**Product**
A remote-controlled, tracked stretcher that brings one lying casualty out of ground that is unsafe or tiring for bearers. It folds for transport. We sell it from a catalogue to rescue teams, medical services and training centres.

**Goals**
- Carry 150 kg over rough ground, at 5 km/h or more on firm ground.
- Climb a 10° slope loaded, and hold there without power.
- Turn on the spot, on turf and on asphalt.
- Travel 5 km loaded on firm ground per charge.
- Work by radio from 100 m away.
- Stop by itself if radio or power fails, and by a button on the machine.
- Let four people lift it, loaded, over an obstacle by its ends.

**Size and mass**
- Open: at most 2.2 m long and 850 mm wide, to pass doorways.
- Lying surface: at least 1.7 m long and 400 mm wide at the trunk, no higher than 300 mm.
- Stowed: at most 950 × 850 × 650 mm, for a vehicle locker. Preparation before folding is acceptable, and loose parts may travel beside it.
- Empty: at most 70 kg.

**Interfaces**
- 36 V supply, to suit chargers that customers own.
- Total drive power 1,400 W.
- The battery changes without tools while the stretcher stands on its tracks.
- Transmitter and charger are sold separately.

**Environment**
- Rain, mud, grit and wet grass.
- Repairs happen in small workshops, so wearing parts should be common trade sizes.

**Volume and cost**
- 100 a year.
- A middle-priced product: cost matters, but not before reliability.

**Maker**
We are a small equipment builder with general metalworking, fabric work, electronics and assembly. Regional suppliers offer castings, forgings, mouldings, extrusions, composites, springs, machining and coatings.

## Design

## What the ground and the bearers demand

I budget 54 kg and 1,900 mm at first. The layout comes out heavier, at about 62 kg, so I size everything for 212 kg, or 2,080 N.

- **Jolts:** I take 2.5 g on the wheels. Shared evenly, each of four wheels carries 2,080 × 2.5 / 4 = 1,300 N.
- **Slope:** 10° needs 2,080 × sin 10° = 361 N. I assume 200 N of rolling resistance, 561 N in all.
- **Turning on the spot:** on asphalt the load stays under the tyres. Their grip must both drive the turn and scrub sideways, in the ratio of wheelbase to gauge, 775 to 676, so 75 % of it is drive. At a friction of 0.72, each track needs 0.75 × 0.72 × 2,080 / 2 + 100 = 660 N.
- **Hand carrying:** held at its ends, the frame sees 2,080 × 1.92 / 8 = 500 N m at mid-length.

## A long bed that fits a short locker

| Choice | Option | At the brief's limits | Result |
|---|---|---|---|
| Frame | Rigid | Stays 1.95 m long | Too long to stow |
| | One centre hinge | Half is 974 mm; the hinge takes the full 500 N m | Too long, heavy hinge |
| | Four-cell scissor lattice | 840 mm with its locking bars | Chosen |
| Ground contact | Four bare wheels | 521 mm open between tyres | Drops into ruts |
| | Belt track over two tyres a side | Bridges that gap | Chosen |
| Drive | Motor in each wheel | A turn needs 330 N × 0.1335 m = 44 N m; the motor peaks at 17.3 | Too weak |
| | Same motor, 3.75:1 chain | 61 N m peak at the wheel | Chosen |

The long links measure 400 mm between end pivots and lie at 14.5° when open. Folding steepens them to 71.5°, where the tyres meet. Tracks and side bars come off first.

Open, the four outer links of the middle cells each rest on a stop collar. A side bar then drops over three grooved spools and fixes the cell length at 387 mm. The same bars have hooked slots that hold the frame folded.

## Links, pivots and axles

The long links are 24 × 6 mm 42CrMo4. Suppose one link took a whole wheel reaction in bending. Where its plain width begins, up to 189 mm from the axle, the stress is 1,300 × cos 14.5° × 189 / 576 = 413 MPa. Yield is at least 650 MPa. S355 would yield.

The wheel runs on a 17 mm stub axle. Vertical load and 900 N of track pull combine to 1,581 N, 108 mm from the shoulder: about 355 MPa. The stub is therefore the same alloy, with a 2 mm fillet at the shoulder.

Pivots are steel journals in flanged polymer bushes. They run dry, which suits grit better than oil would, but they have no seals.

## Keeping the chain tight while the frame folds

Each motor sits at a lattice crossing, 200 mm from its wheel on the same link. Folding therefore leaves the chain centres alone. The gap from motor to free tyre is 200 − 127 − 61 = 12 mm.

Twelve teeth drive 45 through a 62-link half-inch chain. Sprockets and idler rollers of our own make would leave a workshop waiting for us. Both sprockets are therefore trade plate wheels, 3 mm thick, and the adjustable idler that takes up wear is a pair of 6001 bearings, 28 mm across. A sheet case closes the chain in, and its lower band is a skid.

At the wheels the drives are rated at 24.4 N m. Four give 4 × 24.4 / 0.1335 = 731 N, against 561 N on the slope. Turning uses the peak: 2 × 61 / 0.1335 = 914 N a track, against 660 N.

Spring-applied brakes of 14 N m sit on the head motors. The pair holds 2 × 14 × 3.75 / 0.1335 = 786 N.

## Tyres that grip and tension the track

A bought endless belt carries 46 hard shoes. Two guide teeth on each straddle the tyre, with 4.8 mm a side at its rib. The belt is 27 mm shorter inside than the way round the free tyres, so inflation tensions each run to about 450 N. No separate tensioner is needed.

Drive is by friction. With a wet coefficient of 0.2 and half a turn of wrap, one wheel passes about 270 N. Holding on 10° needs 181 N at each braked wheel. A turn on asphalt needs 330 N, more than the wrap alone gives. The 520 N of load on each tyre presses it on the belt and adds 0.2 × 520 = 104 N, so a wheel passes about 374 N.

## Making a hundred a year

| Family | Material | Process and what it asks |
|---|---|---|
| Links | 42CrMo4 | Laser-cut flat, eyes reamed in a jig |
| Stub axles, pivot sleeves, spools | 42CrMo4 | Turned |
| Cross and axle tubes | S355 | Sawn; turned ends welded in, 42CrMo4 stubs with preheat |
| Side bars | S355, 3 mm | Laser-cut, one fold |
| Hubs, rim drums, motor covers | 6061-T6 | Turned, then drilled |
| Wheel discs, bead rings | 6061-T6 | Laser-cut flat |
| Boxes, lids, chain guards and cases | 5052-H32 | Laser-cut, folded or rolled |
| Sprockets | C45 | Trade plate wheels, bored and drilled |
| Track shoes | TPU | Injection moulded, with draft |
| Bed | Coated fabric | Cut hot, sewn |

The shoe alone earns a mould: 92 a stretcher make 9,200 a year. Other shapes stay flat, folded, square or round, and need no such tool.

Tyres, belts, chain, bearings, bushes, motor kits, brakes, controllers and battery are bought.

## Wiring across moving frames

Each controller box sits on the frame that holds its two motors. Motor leads pass through the hollow axles straight into it, and no motor cable crosses a pivot. Only the supply and command trunks cross, in slack loops of conduit.

The stop button breaks the supply to the contactor and brake coils. The springs then apply the brakes. The 36 V, 17.5 Ah pack slides in from the foot end and is kept by a thumb screw.

## Building and servicing it

1. Sew the bed and push the tubes through it.
2. Set up inner links and boxes in a jig. Wire and close the switch box, then add outer links and pivots.
3. Fit stops, brakes, guards and motors, then wheels, chains and cases.
4. Lay the other harnesses and close the drive and battery boxes.
5. Fit battery, straps and side bars. Work the tracks over flat tyres and inflate.

A wheel comes off by one central screw once track, chain and case are released.

## Check against the brief

- **150 kg on rough ground:** to be tested; the sums above leave 1.6 on yield in the links with the load on four wheels. On two, the same sum gives 826 MPa, past yield. How the links share that load must be worked out before release, and they must be thicker if it is too much.
- **Lifting by four:** to be tested. I estimate a margin of 1.7 on yield, but the sum for links and side bars is still to be done. Each bearer lifts 520 N, so only short lifts make sense.
- **Speed:** met, 6.3 to 6.6 km/h at 790° a second, for rolling radii of 126 to 133.5 mm.
- **Slope:** climbing torque is met; holding on wet, muddy tyres is to be tested.
- **Turning:** motor force is met for short turns; tyre grip is to be tested. So is motor heat, as 660 N is 1.8 times the rated pull.
- **Range:** to be tested. 5 km × 200 N is 278 Wh at the tracks, from a 630 Wh pack.
- **Radio reach, automatic stop, stop button and weather:** to be tested. The software that stops it when the radio fails isn't in the model yet; it must be added before release.
- **Open size:** met, 1,948 × 770 mm.
- **Lying surface:** met, 1.94 m long, 452 mm wide at the trunk and about 246 mm high.
- **Stowed size:** met with tracks off, 840 × 747 × 570 mm.
- **Mass:** to be weighed. Frame 21, running gear and drives 25, tracks 5, electrics 8 and bed 3 make 62 kg.
- **36 V and 1,400 W:** met at the supply, 36 V × 40 A = 1,440 W. Losses keep the four 350 W motors from full power together; if you mean 1,400 W at the shafts, controllers and fuse must be larger. Please also tell us which plug your customers' chargers have.
- **Battery change:** met, by the thumb screw.
- **Trade-size wearing parts:** met for tyres, chain, sprockets and bearings, the idlers' among them; missed for the tracks, which are our own. A new sprocket needs only its bore and four screw holes, as the large one's windows just save weight; its C45 teeth are softer than wear plate and may wear sooner. The tracks have no cheap cure, and the model has none of a trade size. They need your answer before release: is it acceptable that workshops order them from us?
- **Cost:** not costed; parts and work must be priced before release.

Folding means letting the tyres down, which the brief allows as preparation. Other weak spots stay open. The chain cases clear the ground by only 31.5 mm, beside the tracks; if they catch on rough ground, they and the wheel sprockets must be smaller. No rollers support the belt between the wheels, so on firm ground the load stays under the tyres; if ridges push the belt up too far, rollers must be added. Worn tyres lower the belt's tension; they need more air, within the pressure marked on them, and replacing once that no longer tightens the belt.

design.py (build123d, millimetres) builds the pieces and their assembly, and ends with product, the parts list, where each made piece names the folder of its shop programs. Its other words: bodies: what moves as one, the first standing still; joins: how the copies of a body hold; joints: a tree, each at 0 in the pose drawn; stops: copies that meet at the end of a range; loops: pins that close a linkage; couples: gears, screws, belts and cables; rolls: how it runs on the floor; cables: drawn only; order: each copy with the way it comes from, and how far; show: about six seconds of the product at work; along: threaded on before the wire is fixed; slings: cloth or cord fast to two bodies; carries: the load of its use; yearly: how many are made in a year; spec: the ratings, loads, sizes and flows of such a product; drives: what moves each axis; tools: tool points with their payload; harnesses: wires and cables with their ends, holds and runs, cut to length. Part 1 of 4:

FILE: design.py
"""Tracked, radio-controlled, folding casualty stretcher. The head lies at -x; the near side is -y."""

import math

from build123d import *


# Scissor lattice. Sizes that end in _Y are distances from the centre plane.
HALF = 200  # end pivot to crossing; also the centres of the chain drive, which keep the motor clear of the tyre
OPEN = 14.5  # slope of the long links with the bed open
UPPER_TIP, LOWER_TIP = 186, 206  # centres of the short end links
LINK_W, TIP_W, LINK_T = 24, 20, 6
PIVOT_BOSS, MOTOR_BOSS, AXLE_BOSS, BOSS_BLEND, EYE_LEAD = 28, 32, 36, 15, 0.5
INNER_Y = 230  # inner face of the inner links
THRUST_T = 1  # flange of the bush between two links
SLIP = 0.2  # play of welded spigots, washers and laser-cut bores
SIDE_PLAY = 0.2  # on each side of an outer link
RUN_PLAY = 0.06  # off the journals
JOURNAL_Y = INNER_Y + LINK_T
OUTER_Y = JOURNAL_Y + THRUST_T + SIDE_PLAY
JOURNAL_L = THRUST_T + LINK_T + 2 * SIDE_PLAY
PIVOT_D, SPIGOT_D, SPIGOT_L, SHORT_SPIGOT_L = 15, 12, 9, 5
CAP_D, CAP_T = 26, 3.5
M8_CLEAR, M8_SINK = 8.4, 17.9  # ISO 10642 M8
M6_CLEAR, M5_CLEAR, M4_CLEAR, M3_CLEAR = 6.6, 5.5, 4.5, 3.4
M5_WASHER, M6_WASHER = (5.3, 15, 1), (6.4, 12, 1.6)  # bore, outside, thickness
BUSHES = {15: (17, 23), 17: (19, 25), 22: (25, 32)}  # by journal: seat, flange
BUSH_PRESS, BUSH_OVER, MOTOR_BUSH_OVER = 0.04, 0.03, 0.08  # oversize of the free bushes: outside, bore, bore on the motor axle's bearing seat
COLLAR_D, COLLAR_T = 32, 8  # the stops that the outer links open against
BONDED_SEALS = {6: (6.7, 8.25, 11, 1), 8: (8.7, 10.6, 14, 1), 14: (14.7, 17.3, 22, 1.5)}  # by thread: lip's bore, ring's bore, outside, thickness
SPARE_HOLES, SPARE_D = (HALF - 31, HALF - 60), 5
TUBE_D, TUBE_WALL = 22, 2  # wall
PLUG_L, PLUG_COLLAR = 20, 3
AXLE_TUBE_D, AXLE_TUBE_WALL, WELD_VENT, WELD_BEVEL = 32, 2, 3, 1  # flush with the stubs' collars
STUB_TAIL, STUB_COLLAR, STUB_FILLET, STUB_THREAD_L, STUB_DRILL_L = 10, 8, 2, 17, 20

# Side bars, which lock the lattice open
BAR_L, BAR_T, BAR_Y, BAR_FLANGE, BAR_CORNER = 840, 3, 248, 22, 8
BAR_BELOW, BAR_ABOVE = 24, 64  # from the upper pivots
SPOOL_NECK, SPOOL_HEAD, GROOVE_PLAY, GROOVE_LEAD, SLOT_PLAY, SLOT_LEAD = 16, 4, 0.5, 2, 0.8, 4
HOOK_AT, HOOK_L, HOOK_BELOW = 128, 8, 17  # hooked slots that hold the frame folded
LOCK_PIN_AT, LOCK_PIN_D, LOCK_PIN_GRIP, LOCK_HOLE, BAR_PIN_HOLE = 50, 6, 15, 6.2, 7
BAR_HOLES_AT, BAR_HOLE_GRID, BAR_HOLE_D = (166, 37), (14, 12), 4
LANYARD_AT, LANYARD_HOLE = (-16, 47), 6

# Wheels
TYRE_D, TYRE_W, WHEEL_Y = 254, 70, 338
TYRE_SHOULDER, TREAD_DEEP, SIPES, SIPE_W, SIPE_SLANT, SIDEWALL_RIB = 20, 2, 20, 2.5, 35, 108
RIM_D, RIM_W, RIM_BORE = 165, 54, 149  # 6.5-inch tyre seat
RING_D, RING_T, RING_BORE, LOBE_D, LOBE_IN = 182, 3, 148, 30, 4.5
RIM_SCREWS, RIM_PCD = 10, 157
VALVE_D, VALVE_HOLE = 8, 9
DISC_T, DRAIN_AT, DRAIN_R = 4, 66, 11  # thickness
HUB_Y, HUB_L, HUB_D = 270, 63, 46  # inner end
HUB_FLANGE, HUB_FLANGE_T = 114, 5  # behind the disc
WHEEL_BOLTS, WHEEL_PCD, WHEEL_SPACER_D, WHEEL_SPACER_L = 4, 100, 12, 25  # bolts through disc, flange and sprocket
AXLE_D, AXLE_SLEEVE_D, AXLE_FLANGE_D, AXLE_FLANGE_T = 17, 22, 32, 3
AXLE_CAP_D, AXLE_CAP_T = 30, 6.5
B6003, B6001 = (17, 22.8, 35, 10), (12, 17.1, 28, 8)  # bore, inner ring, outside, width
RIM_Y = WHEEL_Y - RIM_W / 2
DISC_Y = RIM_Y - DISC_T
HUB_FLANGE_Y = DISC_Y - HUB_FLANGE_T

# Tracks: hard shoes on an endless belt
TRACK_W, SHOES, SHOE_L, SHOE_T, SHOE_EDGE, SHOE_DRAFT = 94, 46, 45, 6, 5, 0.3
GUIDE_H, GUIDE_ROOT, GUIDE_TIP = 35, (28, 8), (14, 5)  # guide teeth: height, and length and thickness at each end
BELT_W, BELT_T, BELT_L = 64, 3, 2320  # its free length inside is 27 mm less than the way round the free tyres
TYRE_SQUEEZE = 2.5  # once the belt has stretched and the axles have given
TRACK_D = TYRE_D - 2 * TYRE_SQUEEZE

# Chain drive, ISO 606 081 (1/2 x 1/8 inch)
CHAIN_PITCH, CHAIN_LINKS, ROLLER_D, CHAIN_PIN, CHAIN_H = 12.7, 62, 7.75, 3.66, 9.9
CHAIN_INSIDE, CHAIN_PLATE, CHAIN_W = 3.3, 1.2, 10.2
WHEEL_TEETH, MOTOR_TEETH, SPROCKET_T, TOOTH_RELIEF = 45, 12, 3, (4, 0.5)  # 3.75 to 1; height and depth of the teeth's side taper
SPROCKET_WINDOWS, WINDOW_PCD, WINDOW_D = 8, 124, 36
SPROCKET_Y = HUB_FLANGE_Y - WHEEL_SPACER_L - SPROCKET_T
GUARD_HOLES, GUARD_HEEL, GUARD_FROM, GUARD_TO, GUARD_OUT = (65, 100), (54, 15), 88, 155, 119  # from the wheel's axis
GUARD_T, GUARD_R, GUARD_H, GUARD_SPACERS = 4, 5, 27, (20, 13)  # spacers: head, foot
IDLER_FOOT, IDLER_SHOULDER, IDLER_RISE = 22, 16, 3.8  # chain tensioner: a post with two 6001 bearings
IDLER_THREAD_L, IDLER_DRILL_L = 12, 15  # the post's M6 hole
IDLER_GROOVE, IDLER_GROOVE_W, IDLER_CLIP_T, IDLER_LAND = 11.5, 1.1, 1, 1.1  # DIN 471
IDLER_ALONG, IDLER_OUT, IDLER_SLOT = 118, 94.5, (76, 97)  # along the chain's run and across it; the slot takes up 1.4 % of wear
GUARD_BEND = GUARD_R + GUARD_T

# Chain case: an upper and a lower half, screwed to the guard's flanges
CASE_R, CASE_KNEE_R, SKID_ANGLE, CASE_SPLIT = 100, 20, 12, 1  # inside radii; the skid's angle to the chain's run; gap between the halves
CASE_W, CASE_BAND_T, CASE_BACK_T, CASE_FRONT_T = 20, 2, 1.5, 1  # inside width, and sheets
CASE_SCREWS, CASE_LAP, CASE_GAP = (97, 146), 5, 3  # screws along the run; lap over the guard's web; gap to what turns
CASE_DRAINS, CASE_DRAIN_W = (-12, 0, 12), 8  # degrees from the lowest point
CASE_SEAT_D, CASE_SEAT_PLAY, CASE_GROOVE_W, CASE_COLLAR_T, CASE_LEAD = 24, 0.5, 3, 1.5, 0.5  # its groove in the axle sleeve
CASE_Z = GUARD_H - CASE_W

# Spring-applied brakes on the head motors
BRAKE_D, BRAKE_L, BRAKE_GAP, BRAKE_ARM_T = 100, 25, 2.5, 3  # the gap: to side bar and chain guard
BRAKE_DISC, BRAKE_LEVER, LEVER_SWING = (88, 19.5, 3), (100, 14, 3), 32  # diameter or reach, z, thickness
BRAKE_HUB_L, BRAKE_SQUARE, BRAKE_SQUARE_L = 12, 30, 5
BRAKE_Y = JOURNAL_Y + COLLAR_T

# Outer-rotor motors
MOTOR_D, BELL_Y, BELL_L, BELL_EDGE = 122, 316, 50, 3
BELL_BORE, BELL_DEEP, MAGNET_AT, STACK, BEARING_RELIEF = 110, 37, 7, 30, 1.5  # inside of the bell
BELL_POCKET, BELL_POCKET_DEEP = (38, 102), 9  # ring-shaped room for the end windings
COVER_SCREWS, COVER_PCD, COVER_T, COVER_LIP, COVER_RECESS = 6, 116, 5, 3, 2  # inner cover
NECK_D, NECK_L, COVER_BOSS, PILOT_D, PILOT_L, SPROCKET_SCREWS, SPROCKET_PCD = 36, 14, 42, 21, 5, 4, 29  # seat of sprocket and brake hub
SEAL_D, SEAL_W, SEAL_GAP = 30, 7, 0.3  # lip seal
STATOR_D, STATOR_YOKE, STATOR_BORE, STATOR_HUB_AT, STATOR_HUB_L, SLOTS, POLES = 99, 66, 20, 10, 16, 27, 30  # stator and magnets
STATOR_TOOTH, STATOR_TIP, BACK_IRON = 5, 1.5, 3  # width of a tooth, height of its tip, wall of the ring behind the magnets
MOTOR_AXLE_Y, MOTOR_THREAD, MOTOR_THREAD_L, MOTOR_FLATS, MOTOR_COLLAR = 208, 14, 21, 12, 22  # inner end of the axle
CABLE_BORE, CABLE_SLOT_L, CABLE_SLOT_W, LEAD_D = 9, 15, 9.4, 7  # way of the cable
END_TURNS, HALL_SLOTS = 5, (3, 6, 9)  # windings and sensors
KEY, KEY_L, KEY_DEEP = 6, 14, 3.5  # DIN 6885 A
CLIP_GROOVE, CLIP_SLOT, CLIP_T, CLIP_LAND, STATOR_PRESS = 19, 1.3, 1.2, 2, 0.03  # DIN 471
FACE_D, FACE_T, FACE_PAD_T = 116, 1.5, 1
FACE_CENTRE, FACE_ROOT, FACE_TIPS, FACE_TEETH, FACE_BRIDGES = 70, 92, 104, 24, (30, 150, 240, 300)
COVER_Y = SPROCKET_Y + SPROCKET_T
COVER_BEARING_Y = BELL_Y - COVER_RECESS - B6003[3]
STACK_Y = BELL_Y + MAGNET_AT
STATOR_HUB_Y = STACK_Y + STATOR_HUB_AT
CLIP_Y = STATOR_HUB_Y + STATOR_HUB_L
KEY_Y = STATOR_HUB_Y + STATOR_HUB_L / 2
CABLE_SLOT_Y = BELL_Y + CABLE_SLOT_L / 2

# Bed and straps
BED_W, BED_T, BED_END_W, BED_TAPER = 434, 1, 220, (20, 100)  # width
SKIRT_R, SKIRT_L, SKIRT_GAP = 8, 28, 17
HEM_ANGLE, HEM_R, HEM_LAP, LAP_GAP = 30, 5, 28, 0.04  # sleeve round each end bar
BED_BOLT_Y, HEM_BOLT_Y, HEM_BOLT_AT = 200, 92, 56
SLEEVE_L, SLEEVE_ANGLE, SLEEVE_LAP = 370, 75, 25  # sleeves under the sheet round the three middle tubes
STRAPPED_TUBES = (1, 2, 4)  # chest, hips and shins, counted from the head
STRAP_W, STRAP_T, STRAP_EYE, STRAP_SLOPE, STRAP_BEND, STRAP_LAP = 38, 1.2, 2.6, 25, 3, 50  # box-stitched eyes
ANCHOR_W, ANCHOR_T, ANCHOR_BACK, ANCHOR_SLOT, ANCHOR_BAR = 52, 3, 9, (13.5, 18.5), 8  # slotted plate for each strap, from its bolt
ANCHOR_SPACER, BED_SLOT = (5.3, 10, 4), (64, 12)  # the sheet slides under the plates as the frame folds
HANK_TURNS, HANK_L, HANK_PITCH = 10, 54, 1.8  # the spare end, wound flat
BUCKLE_W, BUCKLE_H, BUCKLE_SOCKET, BUCKLE_PLUG, BUCKLE_BAR, BUCKLE_LIFT = 43.5, 8.5, 41, 22, 4, 0.7

# Boxes under the bed, open downward. Their own x points to the head and z down from the roof. Inside
SHEET_T = 2  # boxes; also their bend radius
BOX_SHIFT, BOX_ROOF, BOX_SCREW_AT = 28, 20, 65  # from the crossing: centre line, roof, second screw
DRIVE_W, DRIVE_H = 110, 56  # controller boxes
BATTERY_W, BATTERY_H, BULKHEAD_Y, BULKHEAD_FLANGE = 132, 80, 6, 20  # an open bay for the pack, and a sealed room beyond the bulkhead
SWITCH_W, SWITCH_L, SWITCH_H, SWITCH_BOX_FROM = 80, 150, 72, (92, 48)  # switch box; the middle of its roof from the far foot crossing
BLOCK, BLOCK_SCREWS = 20, (80, 135)  # the square bar that carries it, and its screws along the link
CORNER_GAP, CORNER_BEAD, LID_PLAY, LID_H, LID_SCREW_UP = 0.3, 4, 0.3, 22, 8
GASKET_T, GASKET_W, GASKET_SQUEEZE, LID_OVER = 6, 9, 2, 4  # lid and gasket reach past the end walls
RUBBER_T, RUBBER_FITTED = 1, 0.8  # flat seal of the aerial
DRIVE_LID_SCREWS, BATTERY_LID_SCREWS, SWITCH_LID_SCREWS = (-170, 170), (-217, 24, 200), (-50, 50)  # y
GLAND_HOLE, SMALL_GLAND_HOLE, STOP_HOLE, PANEL_HOLE, AERIAL_HOLE, STANDOFF_D = 25.2, 12.2, 22.3, 16.2, 6.5, 4.2  # M25 and M12 glands, 22 and 16 mm panel holes
CLINCH_HOLE, M6_CLINCH_HOLE = 5.4, 8.75  # press-in nuts
DRIVE_GLAND, BRAKE_GLAND, BATTERY_GLAND, PANEL_GLAND, BATTERY_VENT = (135, 22), (190, 22), (132, 43), (185, 45), (50, 30)  # y, z
STOP_AT, SWITCH_AT, AERIAL_AT, SWITCH_GLAND = (0, 32), (12, -28), (15, -60), (0, 48)  # x, y in the switch box's roof; y, z in its wall
CONTROLLER_SIZE, CONTROLLER_STUDS, SOCKET_Z = (92, 110), (56, 126), 19
POWER_X, COMMAND_X, BRAKE_X, HALL_X, PHASE_X = 30, 9, -5, -18, -35  # the controller's sockets
PACK_SIZE, PACK_Y, PACK_PLAY, PACK_SCREW, LUG_T = (104, 196, 80), -104, 2, (-216, 40), 3  # the screw: y, z
DOCK_SIZE, DOCK_BOSS, DOCK_BOSS_AT, DOCK_SCREWS, DOCK_PLUG, DOCK_RAIL = (116, 11.7, 60), (68, 6, 24), (-8, 40), 100, (20, 50, 30), (6, 16)
DOCK_MAIN, DOCK_AUX = (-26, 43), (14, 36)  # x, z of its sockets
POWER_ROW_X, POST_Y, FUSE_CENTRES, CONTACTOR_STUDS, CONTACTOR_EARS, TERMINAL_H = -38, 78, 30, 24, 56, 40  # fuse and contactor
CONTACTOR_SIZE, TAP_FUSE = (40, 42), (12, 24, 10)  # the contactor, and the fuse holder on its stud
TAG_T = 0.8  # fuse blade and ring terminals
CONTACTOR_Y = POST_Y + FUSE_CENTRES + CONTACTOR_STUDS / 2
BOARD_SIZE, BOARD_AT, BOARD_HOLES, BOARD_T, STANDOFF_H = (58, 136), (31, 98), (50, 128), 1.6, 8
RECEIVER_SIZE, RECEIVER_AT, RECEIVER_SOCKET = (40, 24, 12), (-13, -48), 12
STOP_TERMINALS, SWITCH_TABS = (38, -39), (8, -33)  # distance apart, z
COIL_TABS = (27, 12, 24)  # reach, distance apart, z

CELL = 2 * HALF * math.cos(math.radians(OPEN))
RISE = 2 * HALF * math.sin(math.radians(OPEN))
SHUT = math.degrees(math.acos(TYRE_D / 4 / HALF))  # the tyres meet
COLLAR_AT = (LINK_W + COLLAR_D) / 2 / math.sin(math.radians(2 * OPEN))  # from the crossing
AXLE_Z = TRACK_D / 2 + BELT_T + SHOE_T
TIP_UP = (LOWER_TIP**2 - UPPER_TIP**2 + RISE**2) / (2 * RISE)
TIP_OUT = math.sqrt(LOWER_TIP**2 - TIP_UP**2)
TIP_DROOP = math.degrees(math.atan2(RISE - TIP_UP, TIP_OUT))
TIP_CLIMB = math.degrees(math.atan2(TIP_UP, TIP_OUT))
BED_Z = AXLE_Z + RISE + TUBE_D / 2
UP = (Align.CENTER, Align.CENTER, Align.MIN)
DOWN = (Align.CENTER, Align.CENTER, Align.MAX)


def polar(r, degrees):
    return (r * math.cos(math.radians(degrees)), r * math.sin(math.radians(degrees)))


def circle_of(d, count, start=0):
    return [polar(d / 2, start + k * 360 / count) for k in range(count)]


def grid_of(size, centre=(0, 0)):
    return [(centre[0] + i * size[0] / 2, centre[1] + j * size[1] / 2) for i in (-1, 1) for j in (-1, 1)]


def pair_of(apart, z):
    return [(-apart / 2, 0, z), (apart / 2, 0, z)]


def half_section(*corners):
    """Half section of a turned piece through corners (diameter, z) or (diameter, z, chamfer)."""
    points = [Vector(c[0] / 2, c[1]) for c in corners]
    outline = []
    for k, (corner, p) in enumerate(zip(corners, points)):
        neighbours = (points[k - 1], points[(k + 1) % len(points)])
        outline += [p + (q - p).normalized() * corner[2] for q in neighbours] if len(corner) > 2 else [p]
    with BuildSketch(Plane.XZ) as section:
        Polygon(*outline, align=None)
    return section.sketch


def strip(plane, start, heading, steps, t):
    """Edge view of a sheet that lies to the left of a path. A step is a length, or (angle to the left, inner radius)."""
    p, a = Vector(*start), heading
    with BuildSketch(plane) as section:
        with BuildLine():
            Line(p, p + polar(t, a + 90))
            for step in steps:
                if isinstance(step, tuple):
                    turn, r = step[0], step[1] + t if step[0] > 0 else -step[1]
                    centre = p + polar(r, a + 90)
                    for radius in (r, r - t):
                        ThreePointArc(*[centre + polar(radius, a - 90 + turn * f) for f in (0, 0.5, 1)])
                    a += turn
                    p = centre + polar(r, a - 90)
                else:
                    for q in (p, p + polar(t, a + 90)):
                        Line(q, q + polar(step, a))
                    p = p + polar(step, a)
            Line(p, p + polar(t, a + 90))
        make_face()
    return section.sketch


# ---------------------------------------------------------------- lattice

# Eyes of the links: hole, boss, and how the hole is finished
SPIGOT, STUB = (SPIGOT_D, PIVOT_BOSS, "ream"), (AXLE_D, AXLE_BOSS, "stub")
PIVOT, SLEEVE, MOTOR = [(BUSHES[d][0], boss, "ream") for d, boss in ((PIVOT_D, PIVOT_BOSS), (AXLE_SLEEVE_D, AXLE_BOSS), (AXLE_D, MOTOR_BOSS))]
FLATS, M6 = (MOTOR_THREAD + SLIP, MOTOR_BOSS, "flats"), (6, 0, "tap")
SPARE, LOCK, M6_BOLT, M8_BOLT = [(d, 0, "drill") for d in (SPARE_D, LOCK_HOLE, M6_CLEAR, M8_CLEAR)]
HEAD_INNER = {-HALF: SPIGOT, 0: SPIGOT, HALF: SPIGOT}
CHEST_INNER = {-HALF: STUB, 0: FLATS, HALF: SPIGOT, COLLAR_AT: M8_BOLT, -BOX_SCREW_AT: M6, **{x - HALF: M6 for x in GUARD_HOLES}}
THIGH_INNER = {-HALF: SPIGOT, 0: FLATS, HALF: SPIGOT, COLLAR_AT: M8_BOLT, -BOX_SCREW_AT: M6}
FOOT_INNER = {-HALF: STUB, 0: SPIGOT, HALF: SPIGOT, -BOX_SCREW_AT: M6}
SWITCH_LINK = {**FOOT_INNER, **{x: M6_BOLT for x in BLOCK_SCREWS}}  # the far foot inner link
HEAD_OUTER = {-HALF: PIVOT, 0: PIVOT, HALF: SLEEVE}
CHEST_OUTER = {-HALF: PIVOT, 0: MOTOR, HALF: PIVOT, **{x: SPARE for x in SPARE_HOLES}}
THIGH_OUTER = {-HALF: PIVOT, 0: MOTOR, HALF: SLEEVE, LOCK_PIN_AT - HALF: LOCK, **{HALF - x: M6 for x in GUARD_HOLES}}
FOOT_OUTER = {-HALF: PIVOT, 0: PIVOT, HALF: PIVOT}
HEAD_UPPER, HEAD_LOWER = {0: SPIGOT, UPPER_TIP: SPIGOT}, {0: PIVOT, LOWER_TIP: PIVOT}
FOOT_UPPER, FOOT_LOWER = {0: PIVOT, UPPER_TIP: PIVOT}, {0: SPIGOT, LOWER_TIP: SPIGOT}


def link_outline(eyes, width):
    with BuildSketch() as outline:
        with Locations(((min(eyes) + max(eyes)) / 2, 0)):
            Rectangle(max(eyes) - min(eyes), width)
        for x, (_, boss, _) in eyes.items():
            if boss:
                with Locations((x, 0)):
                    Circle(boss / 2)
        fillet([v for v in outline.vertices() if math.isclose(abs(v.Y), width / 2)], BOSS_BLEND)
    return outline.sketch


def flat_link(eyes, width=LINK_W):
    with BuildPart() as link:
        extrude(link_outline(eyes, width), LINK_T)
        for x, (d, _, finish) in eyes.items():
            with BuildSketch():
                with Locations((x, 0)):
                    Circle(d / 2)
                    if finish == "flats":
                        Rectangle(2 * d, MOTOR_FLATS + SLIP, mode=Mode.INTERSECT)
            extrude(amount=LINK_T, mode=Mode.SUBTRACT)
            if finish == "ream":
                with Locations((x, 0, LINK_T)):
                    CounterSinkHole(d / 2, d / 2 + EYE_LEAD, counter_sink_angle=90)
            elif finish == "stub":  # reamed from the inner face, and countersunk over the stub's fillet
                with Locations(Location((x, 0, 0), (180, 0, 0))):
                    CounterSinkHole(d / 2, d / 2 + STUB_FILLET, counter_sink_angle=90)
    return link.part


def make_head_inner_link():
    return flat_link(HEAD_INNER)


def make_chest_inner_link():
    return flat_link(CHEST_INNER)


def make_thigh_inner_link():
    return flat_link(THIGH_INNER)


def make_foot_inner_link():
    return flat_link(FOOT_INNER)


def make_switch_link():
    return flat_link(SWITCH_LINK)


def make_head_outer_link():
    return flat_link(HEAD_OUTER)


def make_chest_outer_link():
    return flat_link(CHEST_OUTER)


def make_thigh_outer_link():
    return flat_link(THIGH_OUTER)


def make_foot_outer_link():
    return flat_link(FOOT_OUTER)


def make_head_upper_link():
    return flat_link(HEAD_UPPER, TIP_W)


def make_head_lower_link():
    return flat_link(HEAD_LOWER, TIP_W)


def make_foot_upper_link():
    return flat_link(FOOT_UPPER, TIP_W)


def make_foot_lower_link():
    return flat_link(FOOT_LOWER, TIP_W)


def make_cross_tube():
    with BuildPart() as tube:
        with BuildSketch(Plane.XZ):
            Circle(TUBE_D / 2)
            Circle(TUBE_D / 2 - TUBE_WALL, mode=Mode.SUBTRACT)
        extrude(amount=INNER_Y - PLUG_COLLAR, both=True)
    return tube.part


def make_bed_tube():
    """A cross tube that carries a strap. Pins of the assembly jig hold its holes upright while its screws are tightened."""
    with BuildPart() as tube:
        add(make_cross_tube())
        with Locations((0, -BED_BOLT_Y), (0, BED_BOLT_Y)):
            Hole(M5_CLEAR / 2)
    return tube.part


def make_axle_tube():
    with BuildPart() as tube:
        with BuildSketch(Plane.XZ):
            Circle(AXLE_TUBE_D / 2)
            Circle(AXLE_TUBE_D / 2 - AXLE_TUBE_WALL, mode=Mode.SUBTRACT)
        extrude(amount=INNER_Y - STUB_COLLAR, both=True)
        Cylinder(WELD_VENT / 2, AXLE_TUBE_D, align=DOWN, mode=Mode.SUBTRACT)  # vents the last weld, and drains
    return tube.part


def make_tube_plug():
    """Welded into a tube's end; the spigot of a pivot sleeve centres it."""
    body = TUBE_D - 2 * TUBE_WALL - SLIP
    with BuildPart() as plug:
        revolve(half_section((0, -PLUG_L), (body, -PLUG_L, 1), (body, -PLUG_COLLAR), (TUBE_D, -PLUG_COLLAR, 0.5), (TUBE_D, 0, 0.5), (0, 0)), Axis.Z)
        CounterBoreHole(4, (SPIGOT_D + 0.1) / 2, SPIGOT_L - LINK_T + 0.5)
    return plug.part


def make_stub_axle():
    """Its collar is butt-welded to the axle tube in a jig, right through the wall; the tail centres the tube and backs the weld."""
    tail, seat, end = AXLE_TUBE_D - 2 * AXLE_TUBE_WALL - SLIP, AXLE_D - 0.02, HUB_Y + HUB_L - INNER_Y - 0.5
    with BuildPart() as stub:
        revolve(half_section((0, -STUB_COLLAR - STUB_TAIL), (tail, -STUB_COLLAR - STUB_TAIL, 1), (tail, -STUB_COLLAR), (AXLE_TUBE_D, -STUB_COLLAR, WELD_BEVEL),
                             (AXLE_TUBE_D, 0, 0.5), (seat, 0), (seat, end, 1), (0, end)), Axis.Z)
        fillet(stub.edges().filter_by(GeomType.CIRCLE).filter_by_position(Axis.Z, -0.1, 0.1).sort_by(SortBy.RADIUS)[0], STUB_FILLET)
        with Locations((0, 0, end)):
            Hole(4, STUB_THREAD_L)  # M8
            Hole(3.4, STUB_DRILL_L)
    return stub.part


def sleeve(spigot_l, *head):
    """Its shoulder clamps the inner link, and the outer link turns on it with end play; head: the corners beyond the journal."""
    spigot, journal = SPIGOT_D - RUN_PLAY, PIVOT_D - RUN_PLAY
    with BuildPart() as piece:
        revolve(half_section((0, -spigot_l), (spigot, -spigot_l, 0.5), (spigot, 0), (journal, 0, 0.3), (journal, JOURNAL_L),
                             (CAP_D, JOURNAL_L, 0.3), *head, (0, head[-1][1])), Axis.Z)
        with Locations((0, 0, head[-1][1])):
            CounterSinkHole(M8_CLEAR / 2, M8_SINK / 2, counter_sink_angle=90)
    return piece.part


def make_pivot_sleeve():
    return sleeve(SPIGOT_L, (CAP_D, JOURNAL_L + CAP_T, 1))


def make_crossing_sleeve():
    return sleeve(SHORT_SPIGOT_L, (CAP_D, JOURNAL_L + CAP_T, 1))


SPOOL_GROOVE = (BAR_Y - JOURNAL_Y - GROOVE_PLAY, BAR_Y - JOURNAL_Y + BAR_T + GROOVE_PLAY)
SPOOL_L = SPOOL_GROOVE[1] + SPOOL_HEAD


def make_lock_spool():
    low, high = SPOOL_GROOVE
    return sleeve(SPIGOT_L, (CAP_D, low, GROOVE_LEAD), (SPOOL_NECK, low), (SPOOL_NECK, high), (CAP_D, high, GROOVE_LEAD), (CAP_D, SPOOL_L, 1))


def make_stop_collar():
    """Bolted to an inner link. The outer link's edge meets it when the spools stand at the pitch of the side bar's slots."""
    with BuildPart() as collar:
        revolve(half_section((M8_CLEAR, 0), (COLLAR_D, 0, 0.5), (COLLAR_D, COLLAR_T, 0.5), (M8_CLEAR, COLLAR_T)), Axis.Z)
    return collar.part


BAR_PIN_HOLES = [polar(LOCK_PIN_AT, -OPEN), polar(LOCK_PIN_AT, 180 + OPEN)]  # two, so that it fits either side


def side_bar_web():
    """The flat web, about the middle spool. On the folded frame the outer spools enter the hooks, and the frame's weight draws them home."""
    top, slot = BAR_ABOVE - 3 * BAR_T, SPOOL_NECK + SLOT_PLAY
    with BuildSketch() as web:
        with Locations((0, (top - BAR_BELOW) / 2)):
            Rectangle(BAR_L, top + BAR_BELOW)
        fillet(web.vertices().group_by(Axis.Y)[0], BAR_CORNER)
        with Locations(*[(x, -BAR_BELOW) for x in (-CELL, -HOOK_AT, 0, HOOK_AT, CELL)]):
            SlotCenterToCenter(2 * BAR_BELOW, slot, rotation=90, mode=Mode.SUBTRACT)
            RegularPolygon(slot / 2 + SLOT_LEAD, 4, mode=Mode.SUBTRACT)
        for side in (-1, 1):
            with Locations((side * (HOOK_AT + HOOK_L / 2), 0)):
                SlotCenterToCenter(HOOK_L, slot, mode=Mode.SUBTRACT)
            with Locations((side * CELL / 2, -RISE / 2)):
                Circle(BRAKE_D / 2 + BRAKE_GAP, mode=Mode.SUBTRACT)
            with Locations((side * (HOOK_AT + slot), -BAR_BELOW)):
                Rectangle(2 * slot, 2 * (BAR_BELOW - HOOK_BELOW), mode=Mode.SUBTRACT)
        fillet([v for v in web.vertices() if math.isclose(v.Y, -HOOK_BELOW)], BAR_T)
        with Locations(*BAR_PIN_HOLES):
            Circle(BAR_PIN_HOLE / 2, mode=Mode.SUBTRACT)
        with Locations(*grid_of(BAR_HOLE_GRID, BAR_HOLES_AT)):
            Circle(BAR_HOLE_D / 2, mode=Mode.SUBTRACT)
        with Locations(LANYARD_AT):
            Circle(LANYARD_HOLE / 2, mode=Mode.SUBTRACT)
    return web.sketch


def make_side_bar():
    with BuildPart() as bar:
        extrude(side_bar_web(), BAR_T)
        extrude(strip(Plane.YZ, (BAR_ABOVE - 3 * BAR_T, 0), 0, [(90, 2 * BAR_T), BAR_FLANGE - 3 * BAR_T], BAR_T), BAR_L / 2, both=True)
        fillet(bar.edges().filter_by(Axis.Y).group_by(Axis.Z)[-1], BAR_CORNER)
    return bar.part


# ---------------------------------------------------------------- wheels and tracks

RIM_HOLES = circle_of(RIM_PCD, RIM_SCREWS, 180 / RIM_SCREWS)
WHEEL_HOLES = circle_of(WHEEL_PCD, WHEEL_BOLTS)
RIM_THREAD_L, RIM_DRILL_L, SPROCKET_THREAD_L, SPROCKET_DRILL_L = 10.5, 12, 8.7, 10
CASE_GROOVE = [GUARD_SPACERS[0] + CASE_Z - CASE_BACK_T / 2 + side * CASE_GROOVE_W / 2 for side in (-1, 1)]
AXLE_SLEEVE_WAIST = (JOURNAL_L + AXLE_FLANGE_T, CASE_GROOVE[0] - CASE_COLLAR_T)


def make_axle_sleeve():
    """Clamped between inner link and wheel bearing; the outer link turns on it. Its groove holds the chain case sideways, and takes the blows on the skid."""
    d, bore, end = AXLE_SLEEVE_D - RUN_PLAY, AXLE_D + 0.02, HUB_Y - JOURNAL_Y
    (flange, collar), (low, high) = AXLE_SLEEVE_WAIST, CASE_GROOVE
    with BuildPart() as piece:
        revolve(half_section((bore, 0, 0.3), (d, 0, 0.3), (d, JOURNAL_L), (AXLE_FLANGE_D, JOURNAL_L, 0.3), (AXLE_FLANGE_D, flange, 0.3),
                             (d, flange), (d, collar), (AXLE_FLANGE_D, collar, 0.3), (AXLE_FLANGE_D, low, CASE_LEAD), (CASE_SEAT_D, low), (CASE_SEAT_D, high),
                             (AXLE_FLANGE_D, high, CASE_LEAD), (AXLE_FLANGE_D, high + CASE_COLLAR_T, 0.3), (d, high + CASE_COLLAR_T), (d, end, 0.3), (bore, end, 0.3)), Axis.Z)
    return piece.part


def make_bearing_spacer():
    length = HUB_L - 2 * B6003[3]
    with BuildPart() as spacer:
        revolve(half_section((TUBE_D - 2 * TUBE_WALL, 0), (TUBE_D, 0, 0.3), (TUBE_D, length, 0.3), (TUBE_D - 2 * TUBE_WALL, length)), Axis.Z)
    return spacer.part


def make_axle_cap():
    with BuildPart() as cap:
        revolve(half_section((0, 0), (AXLE_SLEEVE_D, 0), (AXLE_SLEEVE_D, 1), (AXLE_CAP_D, 1, 0.3), (AXLE_CAP_D, AXLE_CAP_T, 1), (0, AXLE_CAP_T)), Axis.Z)
        with Locations((0, 0, AXLE_CAP_T)):
            CounterSinkHole(M8_CLEAR / 2, M8_SINK / 2, counter_sink_angle=90)
    return cap.part


def make_wheel_hub():
    """It centres sprocket and disc; the wheel bolts clamp both to its flange, the sprocket on spacers."""
    seat, width, low, high = B6003[2] - 0.02, B6003[3], HUB_FLANGE_Y - HUB_Y, DISC_Y - HUB_Y
    bore = B6003[2] - 5
    with BuildPart() as hub:
        revolve(half_section((seat, 0, 0.5), (HUB_D, 0, 1), (HUB_D, low), (HUB_FLANGE, low, 0.3), (HUB_FLANGE, high, 0.3), (HUB_D, high), (HUB_D, HUB_L, 1),
                             (seat, HUB_L, 0.5), (seat, HUB_L - width), (bore, HUB_L - width), (bore, width), (seat, width)), Axis.Z)
        with Locations(*[(*p, high) for p in WHEEL_HOLES]):
            Hole(M6_CLEAR / 2)
    return hub.part


def make_wheel_disc():
    with BuildPart() as disc:
        with BuildSketch(mode=Mode.PRIVATE) as drain:
            RegularPolygon(DRAIN_R, 3, rotation=180)
            fillet(drain.vertices(), 2)
        with BuildSketch():
            Circle(RING_D / 2)
            Circle((HUB_D + SLIP) / 2, mode=Mode.SUBTRACT)
            with PolarLocations(DRAIN_AT, WHEEL_BOLTS, 45):
                add(drain.sketch, mode=Mode.SUBTRACT)
        extrude(amount=DISC_T)
        with Locations(*WHEEL_HOLES):
            Hole(M6_CLEAR / 2)
        with Locations(*RIM_HOLES):
            Hole(M4_CLEAR / 2)
    return disc.part


def make_rim_drum():
    with BuildPart() as drum:
        revolve(half_section((RIM_BORE, 0, 0.3), (RIM_D, 0, 0.5), (RIM_D, RIM_W, 0.5), (RIM_BORE, RIM_W, 0.3)), Axis.Z)
        with Locations(Rot(180, 0, 0), Pos(0, 0, RIM_W)):
            with Locations(*RIM_HOLES):
                Cylinder(2, RIM_THREAD_L, align=DOWN, mode=Mode.SUBTRACT)  # M4
                Cylinder(1.65, RIM_DRILL_L, align=DOWN, mode=Mode.SUBTRACT)
        with Locations(Location((0, 0, RIM_W / 2), (0, 90, 0))):
            Cylinder(VALVE_HOLE / 2, RIM_D, align=UP, mode=Mode.SUBTRACT)
    return drum.part


def make_bead_ring():
    with BuildPart() as ring:
        with BuildSketch() as outline:
            Circle(RING_D / 2)
            Circle(RING_BORE / 2, mode=Mode.SUBTRACT)
            with PolarLocations(RING_BORE / 2 - LOBE_IN + LOBE_D / 2, RIM_SCREWS, 180 / RIM_SCREWS):
                Circle(LOBE_D / 2)
            Circle(RING_D / 2, mode=Mode.INTERSECT)
            fillet([v for v in outline.vertices() if abs(math.hypot(v.X, v.Y) - RING_BORE / 2) < 0.01 and abs(v.Y) > 0.01], 8)
        extrude(amount=RING_T)
        with Locations(*RIM_HOLES):
            Hole(M4_CLEAR / 2)
    return ring.part


def pitch_radius(teeth):
    return CHAIN_PITCH / 2 / math.sin(math.pi / teeth)


def tip_radius(teeth):
    return pitch_radius(teeth) + 0.2 * CHAIN_PITCH


def sprocket_outline(teeth):
    """ISO 606 tooth form, with a gap on +x."""
    pitch_r, seat, flank = pitch_radius(teeth), 0.51 * ROLLER_D, 0.12 * ROLLER_D * (teeth + 2)
    tip_r, wrap = tip_radius(teeth), 65 - 45 / teeth
    roller = Vector(pitch_r, 0)
    foot, centre = roller + polar(seat, 180 - wrap), roller + polar(seat + flank, 180 - wrap)
    swing = math.acos((centre.length**2 + tip_r**2 - flank**2) / (2 * centre.length * tip_r))
    tip = Vector(polar(tip_r, math.degrees(math.atan2(centre.Y, centre.X) - swing)))
    belly = centre + ((foot + tip) / 2 - centre).normalized() * flank
    side = [foot, belly, tip]
    tooth = [Vector(p.X, -p.Y) for p in side[::-1]] + [Vector(pitch_r - seat, 0)] + side + [Vector(polar(tip_r, 180 / teeth))]
    points = [p.rotate(Axis.Z, k * 360 / teeth) for k in range(teeth) for p in tooth] + tooth[:1]
    with BuildSketch() as outline:
        with BuildLine():
            for k in range(0, len(points) - 1, 2):
                ThreePointArc(*points[k:k + 3])
        make_face()
    return outline.sketch


def sprocket(blank, teeth):
    """A trade plate wheel, bored and drilled to suit. Its teeth taper on both sides, and lead the chain on."""
    tip, (high, deep) = 2 * tip_radius(teeth), TOOTH_RELIEF
    with BuildPart() as piece:
        extrude(blank, SPROCKET_T)
        for z, way in ((0, 1), (SPROCKET_T, -1)):
            revolve(half_section((tip - 4 * high, z - way * deep), (tip + 2 * high, z - way * deep), (tip + 2 * high, z + 2 * way * deep)), Axis.Z, mode=Mode.SUBTRACT)
    return piece.part


def wheel_sprocket_blank():
    with BuildSketch() as blank:
        add(sprocket_outline(WHEEL_TEETH))
        for holes, d in (([(0, 0)], HUB_D + SLIP), (WHEEL_HOLES, M6_CLEAR), (circle_of(WINDOW_PCD, SPROCKET_WINDOWS, 180 / SPROCKET_WINDOWS), WINDOW_D)):
            with Locations(*holes):
                Circle(d / 2, mode=Mode.SUBTRACT)
    return blank.sketch


def make_wheel_sprocket():
    return sprocket(wheel_sprocket_blank(), WHEEL_TEETH)


SPROCKET_HOLES = circle_of(SPROCKET_PCD, SPROCKET_SCREWS, 45)


def motor_sprocket_blank():
    with BuildSketch() as blank:
        add(sprocket_outline(MOTOR_TEETH))
        Circle((PILOT_D + SLIP) / 2, mode=Mode.SUBTRACT)
        with Locations(*SPROCKET_HOLES):
            Circle(M4_CLEAR / 2, mode=Mode.SUBTRACT)
    return blank.sketch


def make_motor_sprocket():
    return sprocket(motor_sprocket_blank(), MOTOR_TEETH)


CHAIN_SLANT = math.degrees(math.asin((pitch_radius(WHEEL_TEETH) - pitch_radius(MOTOR_TEETH)) / HALF))


def by_run(along, out, side=1):
    """A place beside one run of the chain, from the wheel's axis; the motor lies at x = HALF."""
    p = Vector(polar(out, 90 - CHAIN_SLANT)) + polar(along, -CHAIN_SLANT)
    return Vector(p.X, side * p.Y)


def chain_pins():
    """Clockwise round wheel sprocket and motor sprocket, and back over the idler, which presses the lower run inward."""
    idler = B6001[2] / 2 + 0.56 * CHAIN_H
    wheels = [(Vector(0, 0), pitch_radius(WHEEL_TEETH), 360 / WHEEL_TEETH), (Vector(HALF, 0), pitch_radius(MOTOR_TEETH), 360 / MOTOR_TEETH),
              (by_run(IDLER_ALONG, IDLER_OUT, -1), -idler, -math.degrees(CHAIN_PITCH / idler))]  # centre, radius, degrees a link
    pins, passed, on = [], 0, 180
    for (centre, r, step), (next_centre, next_r, _) in zip(wheels + wheels[:1], wheels[1:] + wheels[:2]):
        gap = next_centre - centre
        off = math.degrees(math.atan2(gap.Y, gap.X) + math.acos((r - next_r) / gap.length))
        wrap = (on - off) % math.copysign(360, step) / step
        run = gap + polar(next_r - r, off)
        while (k := len(pins) - passed) < wrap + run.length / CHAIN_PITCH:
            pins.append(centre + polar(r, on - min(k, wrap) * step) + run.normalized() * max(k - wrap, 0) * CHAIN_PITCH)
        passed, on = passed + wrap + run.length / CHAIN_PITCH, off
    return pins[:CHAIN_LINKS]


CHAIN_PINS = chain_pins()
MOTOR_PHASE = math.degrees(math.asin(CHAIN_PINS[CHAIN_LINKS // 2].Y / pitch_radius(MOTOR_TEETH)))


def make_chain():
    pins = CHAIN_PINS
    links = [Location((p + q) / 2, (0, 0, math.degrees(math.atan2(q.Y - p.Y, q.X - p.X)))) for p, q in zip(pins, pins[1:] + pins[:1])]
    with BuildPart() as chain:
        with Locations(*pins):
            Cylinder(ROLLER_D / 2, CHAIN_INSIDE)
            Cylinder(CHAIN_PIN / 2, CHAIN_W)
        for layer in (0, 1):  # inner plates, outer plates
            with BuildSketch(*[Plane.XY.offset(side * (CHAIN_INSIDE / 2 + (layer + 0.5) * CHAIN_PLATE)) for side in (-1, 1)]):
                with Locations(*links[layer::2]):
                    SlotCenterToCenter(CHAIN_PITCH, CHAIN_H - layer)
            extrude(amount=CHAIN_PLATE / 2, both=True)
    return chain.part


GUARD_CORNERS = [by_run(along, GUARD_OUT - GUARD_BEND) for along in (GUARD_FROM, GUARD_TO)]
CASE_NOSE_R = GUARD_OUT - polar(HALF, CHAIN_SLANT)[1]
SKID_L = (GUARD_OUT - CASE_KNEE_R - polar(CASE_R - CASE_KNEE_R, SKID_ANGLE)[0]) / math.sin(math.radians(SKID_ANGLE))
CASE_KNEE = polar(SKID_L, SKID_ANGLE)[0] - polar(CASE_R - CASE_KNEE_R, SKID_ANGLE)[1]  # along the run


def on_flange(along, side=1):
    """On the outside of one of the guard's flanges, in the middle of the case's width; z points out."""
    return Plane(by_run(along, GUARD_OUT, side) + (0, 0, CASE_Z + CASE_W / 2), x_dir=(0, 0, 1), z_dir=by_run(0, 1, side)).location


def chain_guard_web(braked):
    """With a slot for the idler at each run, so that it fits both sides. Where no brake closes the case's motor end, the web does."""
    half = [GUARD_HEEL, *[(p.X, p.Y) for p in GUARD_CORNERS]]
    with BuildSketch() as web:
        Polygon(*[(x, -y) for x, y in half], (GUARD_TO / math.cos(math.radians(CHAIN_SLANT)), 0), *half[::-1], align=None)
        with Locations((HALF, 0)):
            if braked:
                Circle(BRAKE_D / 2 + BRAKE_GAP, mode=Mode.SUBTRACT)
            else:
                Circle(BRAKE_D / 2)
                Circle(AXLE_D / 2 + BRAKE_GAP, mode=Mode.SUBTRACT)
        for side in (-1, 1):
            with Locations(by_run(IDLER_ALONG, sum(IDLER_SLOT) / 2, side)):
                RectangleRounded(M6_CLEAR, IDLER_SLOT[1] - IDLER_SLOT[0] + M6_CLEAR, 1, rotation=-side * CHAIN_SLANT, mode=Mode.SUBTRACT)
        with Locations(*[(x, 0) for x in GUARD_HOLES]):
            Circle(M6_CLEAR / 2, mode=Mode.SUBTRACT)
    return web.sketch


def guard_channel(braked):
    """A tapered channel, open toward the wheel. Its web carries the idler, and its flanges the halves of the chain case."""
    a, b = GUARD_CORNERS
    edge = Plane(a, x_dir=by_run(0, 1), z_dir=b - a)
    with BuildPart() as guard:
        extrude(strip(edge, (0, 0), 0, [(90, GUARD_R), GUARD_H - GUARD_BEND], GUARD_T), GUARD_TO - GUARD_FROM, dir=edge.z_dir)
        with Locations(*[on_flange(along) for along in CASE_SCREWS]):
            Hole(CLINCH_HOLE / 2, GUARD_BEND)
        mirror(about=Plane.XZ)
        extrude(chain_guard_web(braked), GUARD_T)
    return guard.part


def make_chain_guard():
    return guard_channel(braked=True)


def make_foot_chain_guard():
    return guard_channel(braked=False)


def case_outline(beyond):
    """Half the case, that far beyond its inside: round the wheel sprocket, along skid and flange, and round the motor sprocket."""
    run = 90 - CHAIN_SLANT
    skid = run + SKID_ANGLE
    with BuildSketch() as outline:
        with BuildLine():
            arcs = [CenterArc((HALF, 0), CASE_NOSE_R + beyond, 0, run),
                    CenterArc(by_run(CASE_KNEE, GUARD_OUT - CASE_KNEE_R), CASE_KNEE_R + beyond, run, SKID_ANGLE),
                    CenterArc((0, 0), CASE_R + beyond, skid, 180 - skid)]
            for arc, following in zip(arcs, arcs[1:] + arcs[:1]):
                Line(arc @ 1, following @ 0)
        make_face()
        Rectangle(4 * HALF, CASE_SPLIT, mode=Mode.SUBTRACT)
    return outline.sketch


def make_case_band():
    """The rim of a half, and on the lower half its skid. Back and front are TIG stitch-welded to its edges from outside, in a jig."""
    with BuildPart() as rim:
        extrude(case_outline(CASE_BAND_T), CASE_W)
        extrude(case_outline(0), CASE_W, mode=Mode.SUBTRACT)
        with Locations(*[Pos(0, 0, -CASE_Z) * on_flange(along) for along in CASE_SCREWS]):
            Hole(M4_CLEAR / 2, 2 * CASE_BAND_T)
    return rim.part


def make_case_back():
    """It laps over the guard's web and sits in the axle sleeve's groove. Its drains open sideways, where the skid presses no mud into them."""
    outline, (heel_x, heel_y), corner = case_outline(CASE_BAND_T / 2), GUARD_HEEL, GUARD_CORNERS[0]
    end = corner.X - CASE_GAP
    with BuildPart() as back:
        with BuildSketch():
            add(outline)
            Polygon((heel_x + CASE_GAP, 0), (2 * HALF, 0), (2 * HALF, GUARD_OUT), (end, GUARD_OUT), (end, corner.Y - CASE_GAP - CASE_LAP),
                    (heel_x + CASE_GAP, heel_y - CASE_LAP), align=None, mode=Mode.SUBTRACT)
            Circle((CASE_SEAT_D + CASE_SEAT_PLAY) / 2, mode=Mode.SUBTRACT)
            with Locations(*[Rot(0, 0, 90 + OPEN + a) * Pos(CASE_R, 0) for a in CASE_DRAINS]):
                SlotCenterToCenter(CASE_DRAIN_W, CASE_DRAIN_W, mode=Mode.SUBTRACT)
        extrude(amount=CASE_BACK_T)
    return back.part


def make_case_front():
    """It lies between chain and track; the wheel's spacers and the motor's neck pass through."""
    outline = case_outline(CASE_BAND_T / 2)
    with BuildPart() as front:
        with BuildSketch():
            add(outline)
            Circle((WHEEL_PCD + WHEEL_SPACER_D) / 2 + CASE_GAP, mode=Mode.SUBTRACT)
            with Locations((HALF, 0)):
                Circle(NECK_D / 2 + CASE_GAP, mode=Mode.SUBTRACT)
        extrude(amount=CASE_FRONT_T)
    return front.part


IDLER_JOURNAL, IDLER_CLIP_AT = B6001[0] - 0.02, IDLER_RISE + 2 * B6001[3] + 2 * SIDE_PLAY

def make_idler_post():
    """A bolt from outside the case clamps it to the guard anywhere along the slot; a circlip keeps two 6001 bearings on it with end play, and the chain runs on their outer rings."""
    journal, shoulder, end = IDLER_JOURNAL, IDLER_SHOULDER, IDLER_CLIP_AT + IDLER_GROOVE_W + IDLER_LAND
    with BuildPart() as post:
        revolve(half_section((0, 0), (IDLER_FOOT, 0, 0.3), (IDLER_FOOT, 3), (shoulder, 3), (shoulder, IDLER_RISE), (journal, IDLER_RISE), (journal, end, 0.5), (0, end)), Axis.Z)
        with Locations((0, 0, IDLER_CLIP_AT)):
            add(make_ring(IDLER_GROOVE, shoulder, IDLER_GROOVE_W), mode=Mode.SUBTRACT)
        Hole(3, IDLER_THREAD_L)  # M6
        Hole(2.5, IDLER_DRILL_L)
    return post.part


def tyre_section(inset, floor):
    """The tyre's outline, or one that lies inset within it, from the radius floor outward."""
    crown, bead, wall = TYRE_D / 2 - inset, RIM_W / 2 - inset, TYRE_W / 2 - inset
    flange, shoulder = RING_D / 2 + 0.5, TYRE_SHOULDER - inset
    with BuildSketch(Plane.XZ) as section:
        with BuildLine():
            Polyline((floor, 0), (floor, bead), (flange + inset / 2, bead))
            TangentArc((crown - shoulder, wall), (flange + inset / 2, bead), tangent=(-1, 0))
            RadiusArc((crown - shoulder, wall), (crown, wall - shoulder), shoulder)
            Line((crown, wall - shoulder), (crown, 0))
            mirror(about=Plane.XZ)
        make_face()
    return section.sketch


def make_tyre():
    """At its free size: the track's belt flattens its crown."""
    shoulder = (TYRE_D / 2 - TYRE_SHOULDER, TYRE_W / 2 - TYRE_SHOULDER)
    with BuildPart() as sipes:
        with BuildSketch(Plane.XZ):
            with Locations(shoulder):
                Circle(TYRE_SHOULDER + 1)
                Circle(TYRE_SHOULDER - TREAD_DEEP, mode=Mode.SUBTRACT)
        revolve(axis=Axis.Z)
        with BuildSketch(Plane.YZ.offset(TYRE_D / 2 - 0.7 * TYRE_SHOULDER)):
            with Locations(Location((0, shoulder[1] + SIPE_W), SIPE_SLANT)):
                Rectangle(TYRE_W / 2, SIPE_W, align=(Align.MIN, Align.CENTER))
        extrude(amount=TYRE_SHOULDER, mode=Mode.INTERSECT)
        mirror(about=Plane.XY)
    with BuildPart() as tyre:
        revolve(tyre_section(0, RIM_D / 2), Axis.Z)
        with BuildSketch(Plane.XZ):
            with Locations((SIDEWALL_RIB, 0)):
                Rectangle(1.5, TYRE_W + 1)
        revolve(axis=Axis.Z)
        revolve(tyre_section(5, RIM_D / 2 - 1), Axis.Z, mode=Mode.SUBTRACT)
        with BuildSketch(Plane.XZ):
            with Locations((TYRE_D / 2, -9), (TYRE_D / 2, 9)):
                Rectangle(2 * TREAD_DEEP, 3)  # tread grooves
        revolve(axis=Axis.Z, mode=Mode.SUBTRACT)
        with PolarLocations(0, SIPES, 3):
            add(sipes.part, mode=Mode.SUBTRACT)
    return tyre.part


def make_inner_tube():
    with BuildPart() as tube:
        revolve(tyre_section(5.2, RIM_D / 2 + 0.1), Axis.Z)
        with Locations(Location((RIM_D / 2 + 1, 0, 0), (0, -90, 0))):
            Cylinder(VALVE_D / 2, 32, align=UP)
        revolve(tyre_section(6.4, RIM_D / 2 + 1.3), Axis.Z, mode=Mode.SUBTRACT)
    return tube.part


def track_stations():
    """Evenly spaced places on the belt's outer face, with z pointing inward."""
    bend = math.pi * (TRACK_D + BELT_T) / 2
    stations = []
    for k in range(SHOES):
        half, s = divmod(k * (4 * CELL + 2 * bend) / SHOES, 2 * CELL + bend)
        on_wheel = Rot(0, 0, -180 * max(s - 2 * CELL, 0) / bend) * Pos(0, TRACK_D / 2 + BELT_T) * Rot(90, 0, 0)
        stations.append(Rot(0, 0, 180 * half) * Pos(min(s, 2 * CELL) - CELL, 0) * on_wheel)
    return stations


def make_track_belt():
    """As it lies on the wheels. The tyres' air tensions it, to 450 N in each run, and takes up tolerances and wear."""
    with BuildPart() as belt:
        with BuildSketch():
            SlotCenterToCenter(2 * CELL, TRACK_D + 2 * BELT_T)
            SlotCenterToCenter(2 * CELL, TRACK_D, mode=Mode.SUBTRACT)
        extrude(amount=BELT_W / 2, both=True)
    return belt.part


def make_track_shoe():
    """A sole with two guide teeth that straddle the tyre. It is heat-welded to the belt across its middle third, so that the belt bends."""
    with BuildPart() as shoe:
        for z, (length, t), edge in ((0, GUIDE_ROOT, TRACK_W / 2), (GUIDE_H, GUIDE_TIP, TRACK_W / 2 - 2 * SHOE_DRAFT)):
            with BuildSketch(Plane.XY.offset(z)):
                with Locations((0, edge - t / 2)):
                    Rectangle(length, t)
        loft(ruled=True)
        fillet(shoe.edges().filter_by(Axis.Y).group_by(Axis.Z)[-1], 4)
        mirror(about=Plane.XZ)
        for z, draft in ((0, 0), (-SHOE_T, 2 * SHOE_DRAFT)):
            with BuildSketch(Plane.XY.offset(z)):
                Rectangle(SHOE_L - draft, TRACK_W - draft)
        loft(ruled=True)
        fillet(shoe.edges().filter_by(Axis.X).group_by(Axis.Z)[0], SHOE_EDGE)
        fillet([e for e in shoe.edges().filter_by(Axis.X) if abs(e.center().Z) < 0.01 and abs(e.center().Y) < TRACK_W / 2 - 1], 2)
    return shoe.part


# ---------------------------------------------------------------- motors

COVER_HOLES, JACK_HOLES = circle_of(COVER_PCD, COVER_SCREWS, 30), circle_of(COVER_PCD, 3, 60)
BELL_THREAD_L, BELL_DRILL_L = 8, 9.5


def make_motor_axle():
    """Fixed and hollow. Its flats hold the torque in the inner link, and the outer link turns on it."""
    shoulder, collar, hub, step, seat = (y - MOTOR_AXLE_Y for y in (JOURNAL_Y, BELL_Y - COVER_RECESS, STATOR_HUB_Y, CLIP_Y, BELL_Y + BELL_DEEP))
    end, journal, stator, nose = seat + B6001[3], AXLE_D - 0.01, STATOR_BORE + STATOR_PRESS, B6001[0] - 0.01
    land = step + CLIP_SLOT + CLIP_LAND
    with BuildPart() as axle:
        revolve(half_section((0, 0), (MOTOR_THREAD, 0, 1), (MOTOR_THREAD, shoulder), (journal, shoulder, 0.3), (journal, collar), (MOTOR_COLLAR, collar, 0.3),
                             (MOTOR_COLLAR, hub), (stator, hub), (stator, land, 0.5), (B6001[0] + 4, land), (B6001[0] + 4, seat, 0.3), (nose, seat),
                             (nose, end, 0.5), (0, end)), Axis.Z)
        with Locations((0, 0, step)):
            add(make_ring(CLIP_GROOVE, MOTOR_COLLAR, CLIP_SLOT), mode=Mode.SUBTRACT)
        Cylinder(CABLE_BORE / 2, CABLE_SLOT_Y - MOTOR_AXLE_Y, align=UP, mode=Mode.SUBTRACT)
        with Locations((0, MOTOR_FLATS), (0, -MOTOR_FLATS)):
            Box(MOTOR_COLLAR, MOTOR_FLATS, shoulder, align=UP, mode=Mode.SUBTRACT)
        for y, floor, length, width in ((CABLE_SLOT_Y, 0, CABLE_SLOT_L, CABLE_SLOT_W), (KEY_Y, STATOR_BORE / 2 - KEY_DEEP, KEY_L, KEY)):
            with BuildSketch(Plane((0, floor, y - MOTOR_AXLE_Y), x_dir=(0, 0, 1), z_dir=(0, 1, 0))):
                SlotOverall(length, width)
            extrude(amount=MOTOR_COLLAR, mode=Mode.SUBTRACT)
    return axle.part


def make_motor_bell():
    bore, seat, floor = BELL_BORE + 0.04, B6001[2] - 0.02, BELL_DEEP + B6001[3]
    with BuildPart() as bell:
        revolve(half_section((bore, 0, 0.3), (MOTOR_D, 0, 0.3), (MOTOR_D, BELL_L, BELL_EDGE), (0, BELL_L), (0, floor + BEARING_RELIEF), (B6001[2] - 4, floor + BEARING_RELIEF),
                             (B6001[2] - 4, floor), (seat, floor), (seat, BELL_DEEP, 0.5), (bore, BELL_DEEP)), Axis.Z)
        with BuildSketch(Plane.XY.offset(BELL_DEEP)):
            Circle(BELL_POCKET[1] / 2)
            Circle(BELL_POCKET[0] / 2, mode=Mode.SUBTRACT)
        extrude(amount=BELL_POCKET_DEEP, mode=Mode.SUBTRACT)
        with Locations(*COVER_HOLES):
            Cylinder(1.5, BELL_THREAD_L, align=UP, mode=Mode.SUBTRACT)  # M3
            Cylinder(1.25, BELL_DRILL_L, align=UP, mode=Mode.SUBTRACT)
    return bell.part


def make_motor_cover():
    """Carries the inner bearing, the lip seal and, on its neck, the sprocket. Its flange is bedded in liquid gasket, a film left undrawn"""
    rim, bearing, seat, spigot = BELL_Y - COVER_Y, COVER_BEARING_Y - COVER_Y, B6003[2] - 0.02, BELL_BORE - 0.02
    seal, cone, clear = bearing - SEAL_W - SEAL_GAP, rim - COVER_T - 5, AXLE_D + 1
    with BuildPart() as cover:
        revolve(half_section((clear, -PILOT_L), (PILOT_D, -PILOT_L, 0.5), (PILOT_D, 0), (NECK_D, 0, 0.3), (NECK_D, NECK_L), (COVER_BOSS, NECK_L + 3),
                             (COVER_BOSS, cone), (BELL_BORE - 4, rim - COVER_T),
                             (MOTOR_D, rim - COVER_T, 0.3), (MOTOR_D, rim, 0.3), (spigot, rim), (spigot, rim + COVER_LIP, 0.5), (BELL_BORE - 6, rim + COVER_LIP),
                             (BELL_BORE - 6, rim - COVER_RECESS), (seat, rim - COVER_RECESS, 0.5), (seat, bearing), (SEAL_D, bearing, 0.5), (SEAL_D, seal), (clear, seal)), Axis.Z)
        with Locations(*COVER_HOLES):
            Hole(M3_CLEAR / 2)
        with Locations(*JACK_HOLES):
            Hole(1.5)  # M3: three jacking screws let the bell down along guide studs in its rim, against the magnets' pull, and lift it again
        with Locations(*SPROCKET_HOLES):
            Cylinder(2, SPROCKET_THREAD_L, align=UP, mode=Mode.SUBTRACT)  # M4
            Cylinder(1.65, SPROCKET_DRILL_L, align=UP, mode=Mode.SUBTRACT)
    return cover.part


def make_face_plate():
    """Bright disc with a toothed ring of windows, on four bridges."""
    with BuildPart() as plate:
        Cylinder(FACE_D / 2, FACE_T, align=UP)
        with BuildSketch():
            Circle(FACE_ROOT / 2)
            with PolarLocations(0, FACE_TEETH, 180 / FACE_TEETH):
                Polygon((FACE_ROOT / 2 - 1, -4.5), (FACE_TIPS / 2, -2), (FACE_TIPS / 2, 2), (FACE_ROOT / 2 - 1, 4.5), align=None)
            Circle(FACE_CENTRE / 2, mode=Mode.SUBTRACT)
            with Locations(*[Rot(0, 0, a) for a in FACE_BRIDGES]):
                Rectangle(FACE_D / 2, 3, align=(Align.MIN, Align.CENTER), mode=Mode.SUBTRACT)
        extrude(amount=FACE_T, mode=Mode.SUBTRACT)
    return plate.part


def make_face_pad():
    """Rubber between the stainless plate and the aluminium bell, against corrosion and rattle."""
    with BuildPart() as pad:
        Cylinder(FACE_D / 2 - 1, FACE_PAD_T, align=UP)
    return pad.part


def make_stator():
    with BuildPart() as stator:
        with BuildSketch():
            Circle(STATOR_D / 2)
            Circle(STATOR_D / 2 - STATOR_TIP, mode=Mode.SUBTRACT)
            with PolarLocations(STATOR_D / 2, SLOTS, 180 / SLOTS):
                Rectangle(8, 2, mode=Mode.SUBTRACT)  # slot mouths
            with PolarLocations((STATOR_D + STATOR_YOKE) / 4 - 1, SLOTS):
                Rectangle((STATOR_D - STATOR_YOKE) / 2, STATOR_TOOTH)  # teeth
            Circle(STATOR_YOKE / 2)
            Circle(STATOR_YOKE / 2 - 4, mode=Mode.SUBTRACT)
        extrude(amount=STACK)
        with Locations((0, 0, STATOR_HUB_AT)):
            Cylinder(STATOR_YOKE / 2 - 2, 3, align=UP)
            Cylinder(STATOR_BORE / 2 + 6, STATOR_HUB_L, align=UP)
        Hole(STATOR_BORE / 2)
        with Locations((0, STATOR_BORE / 2)):
            Box(KEY, 5.6, STACK, align=UP, mode=Mode.SUBTRACT)
    return stator.part
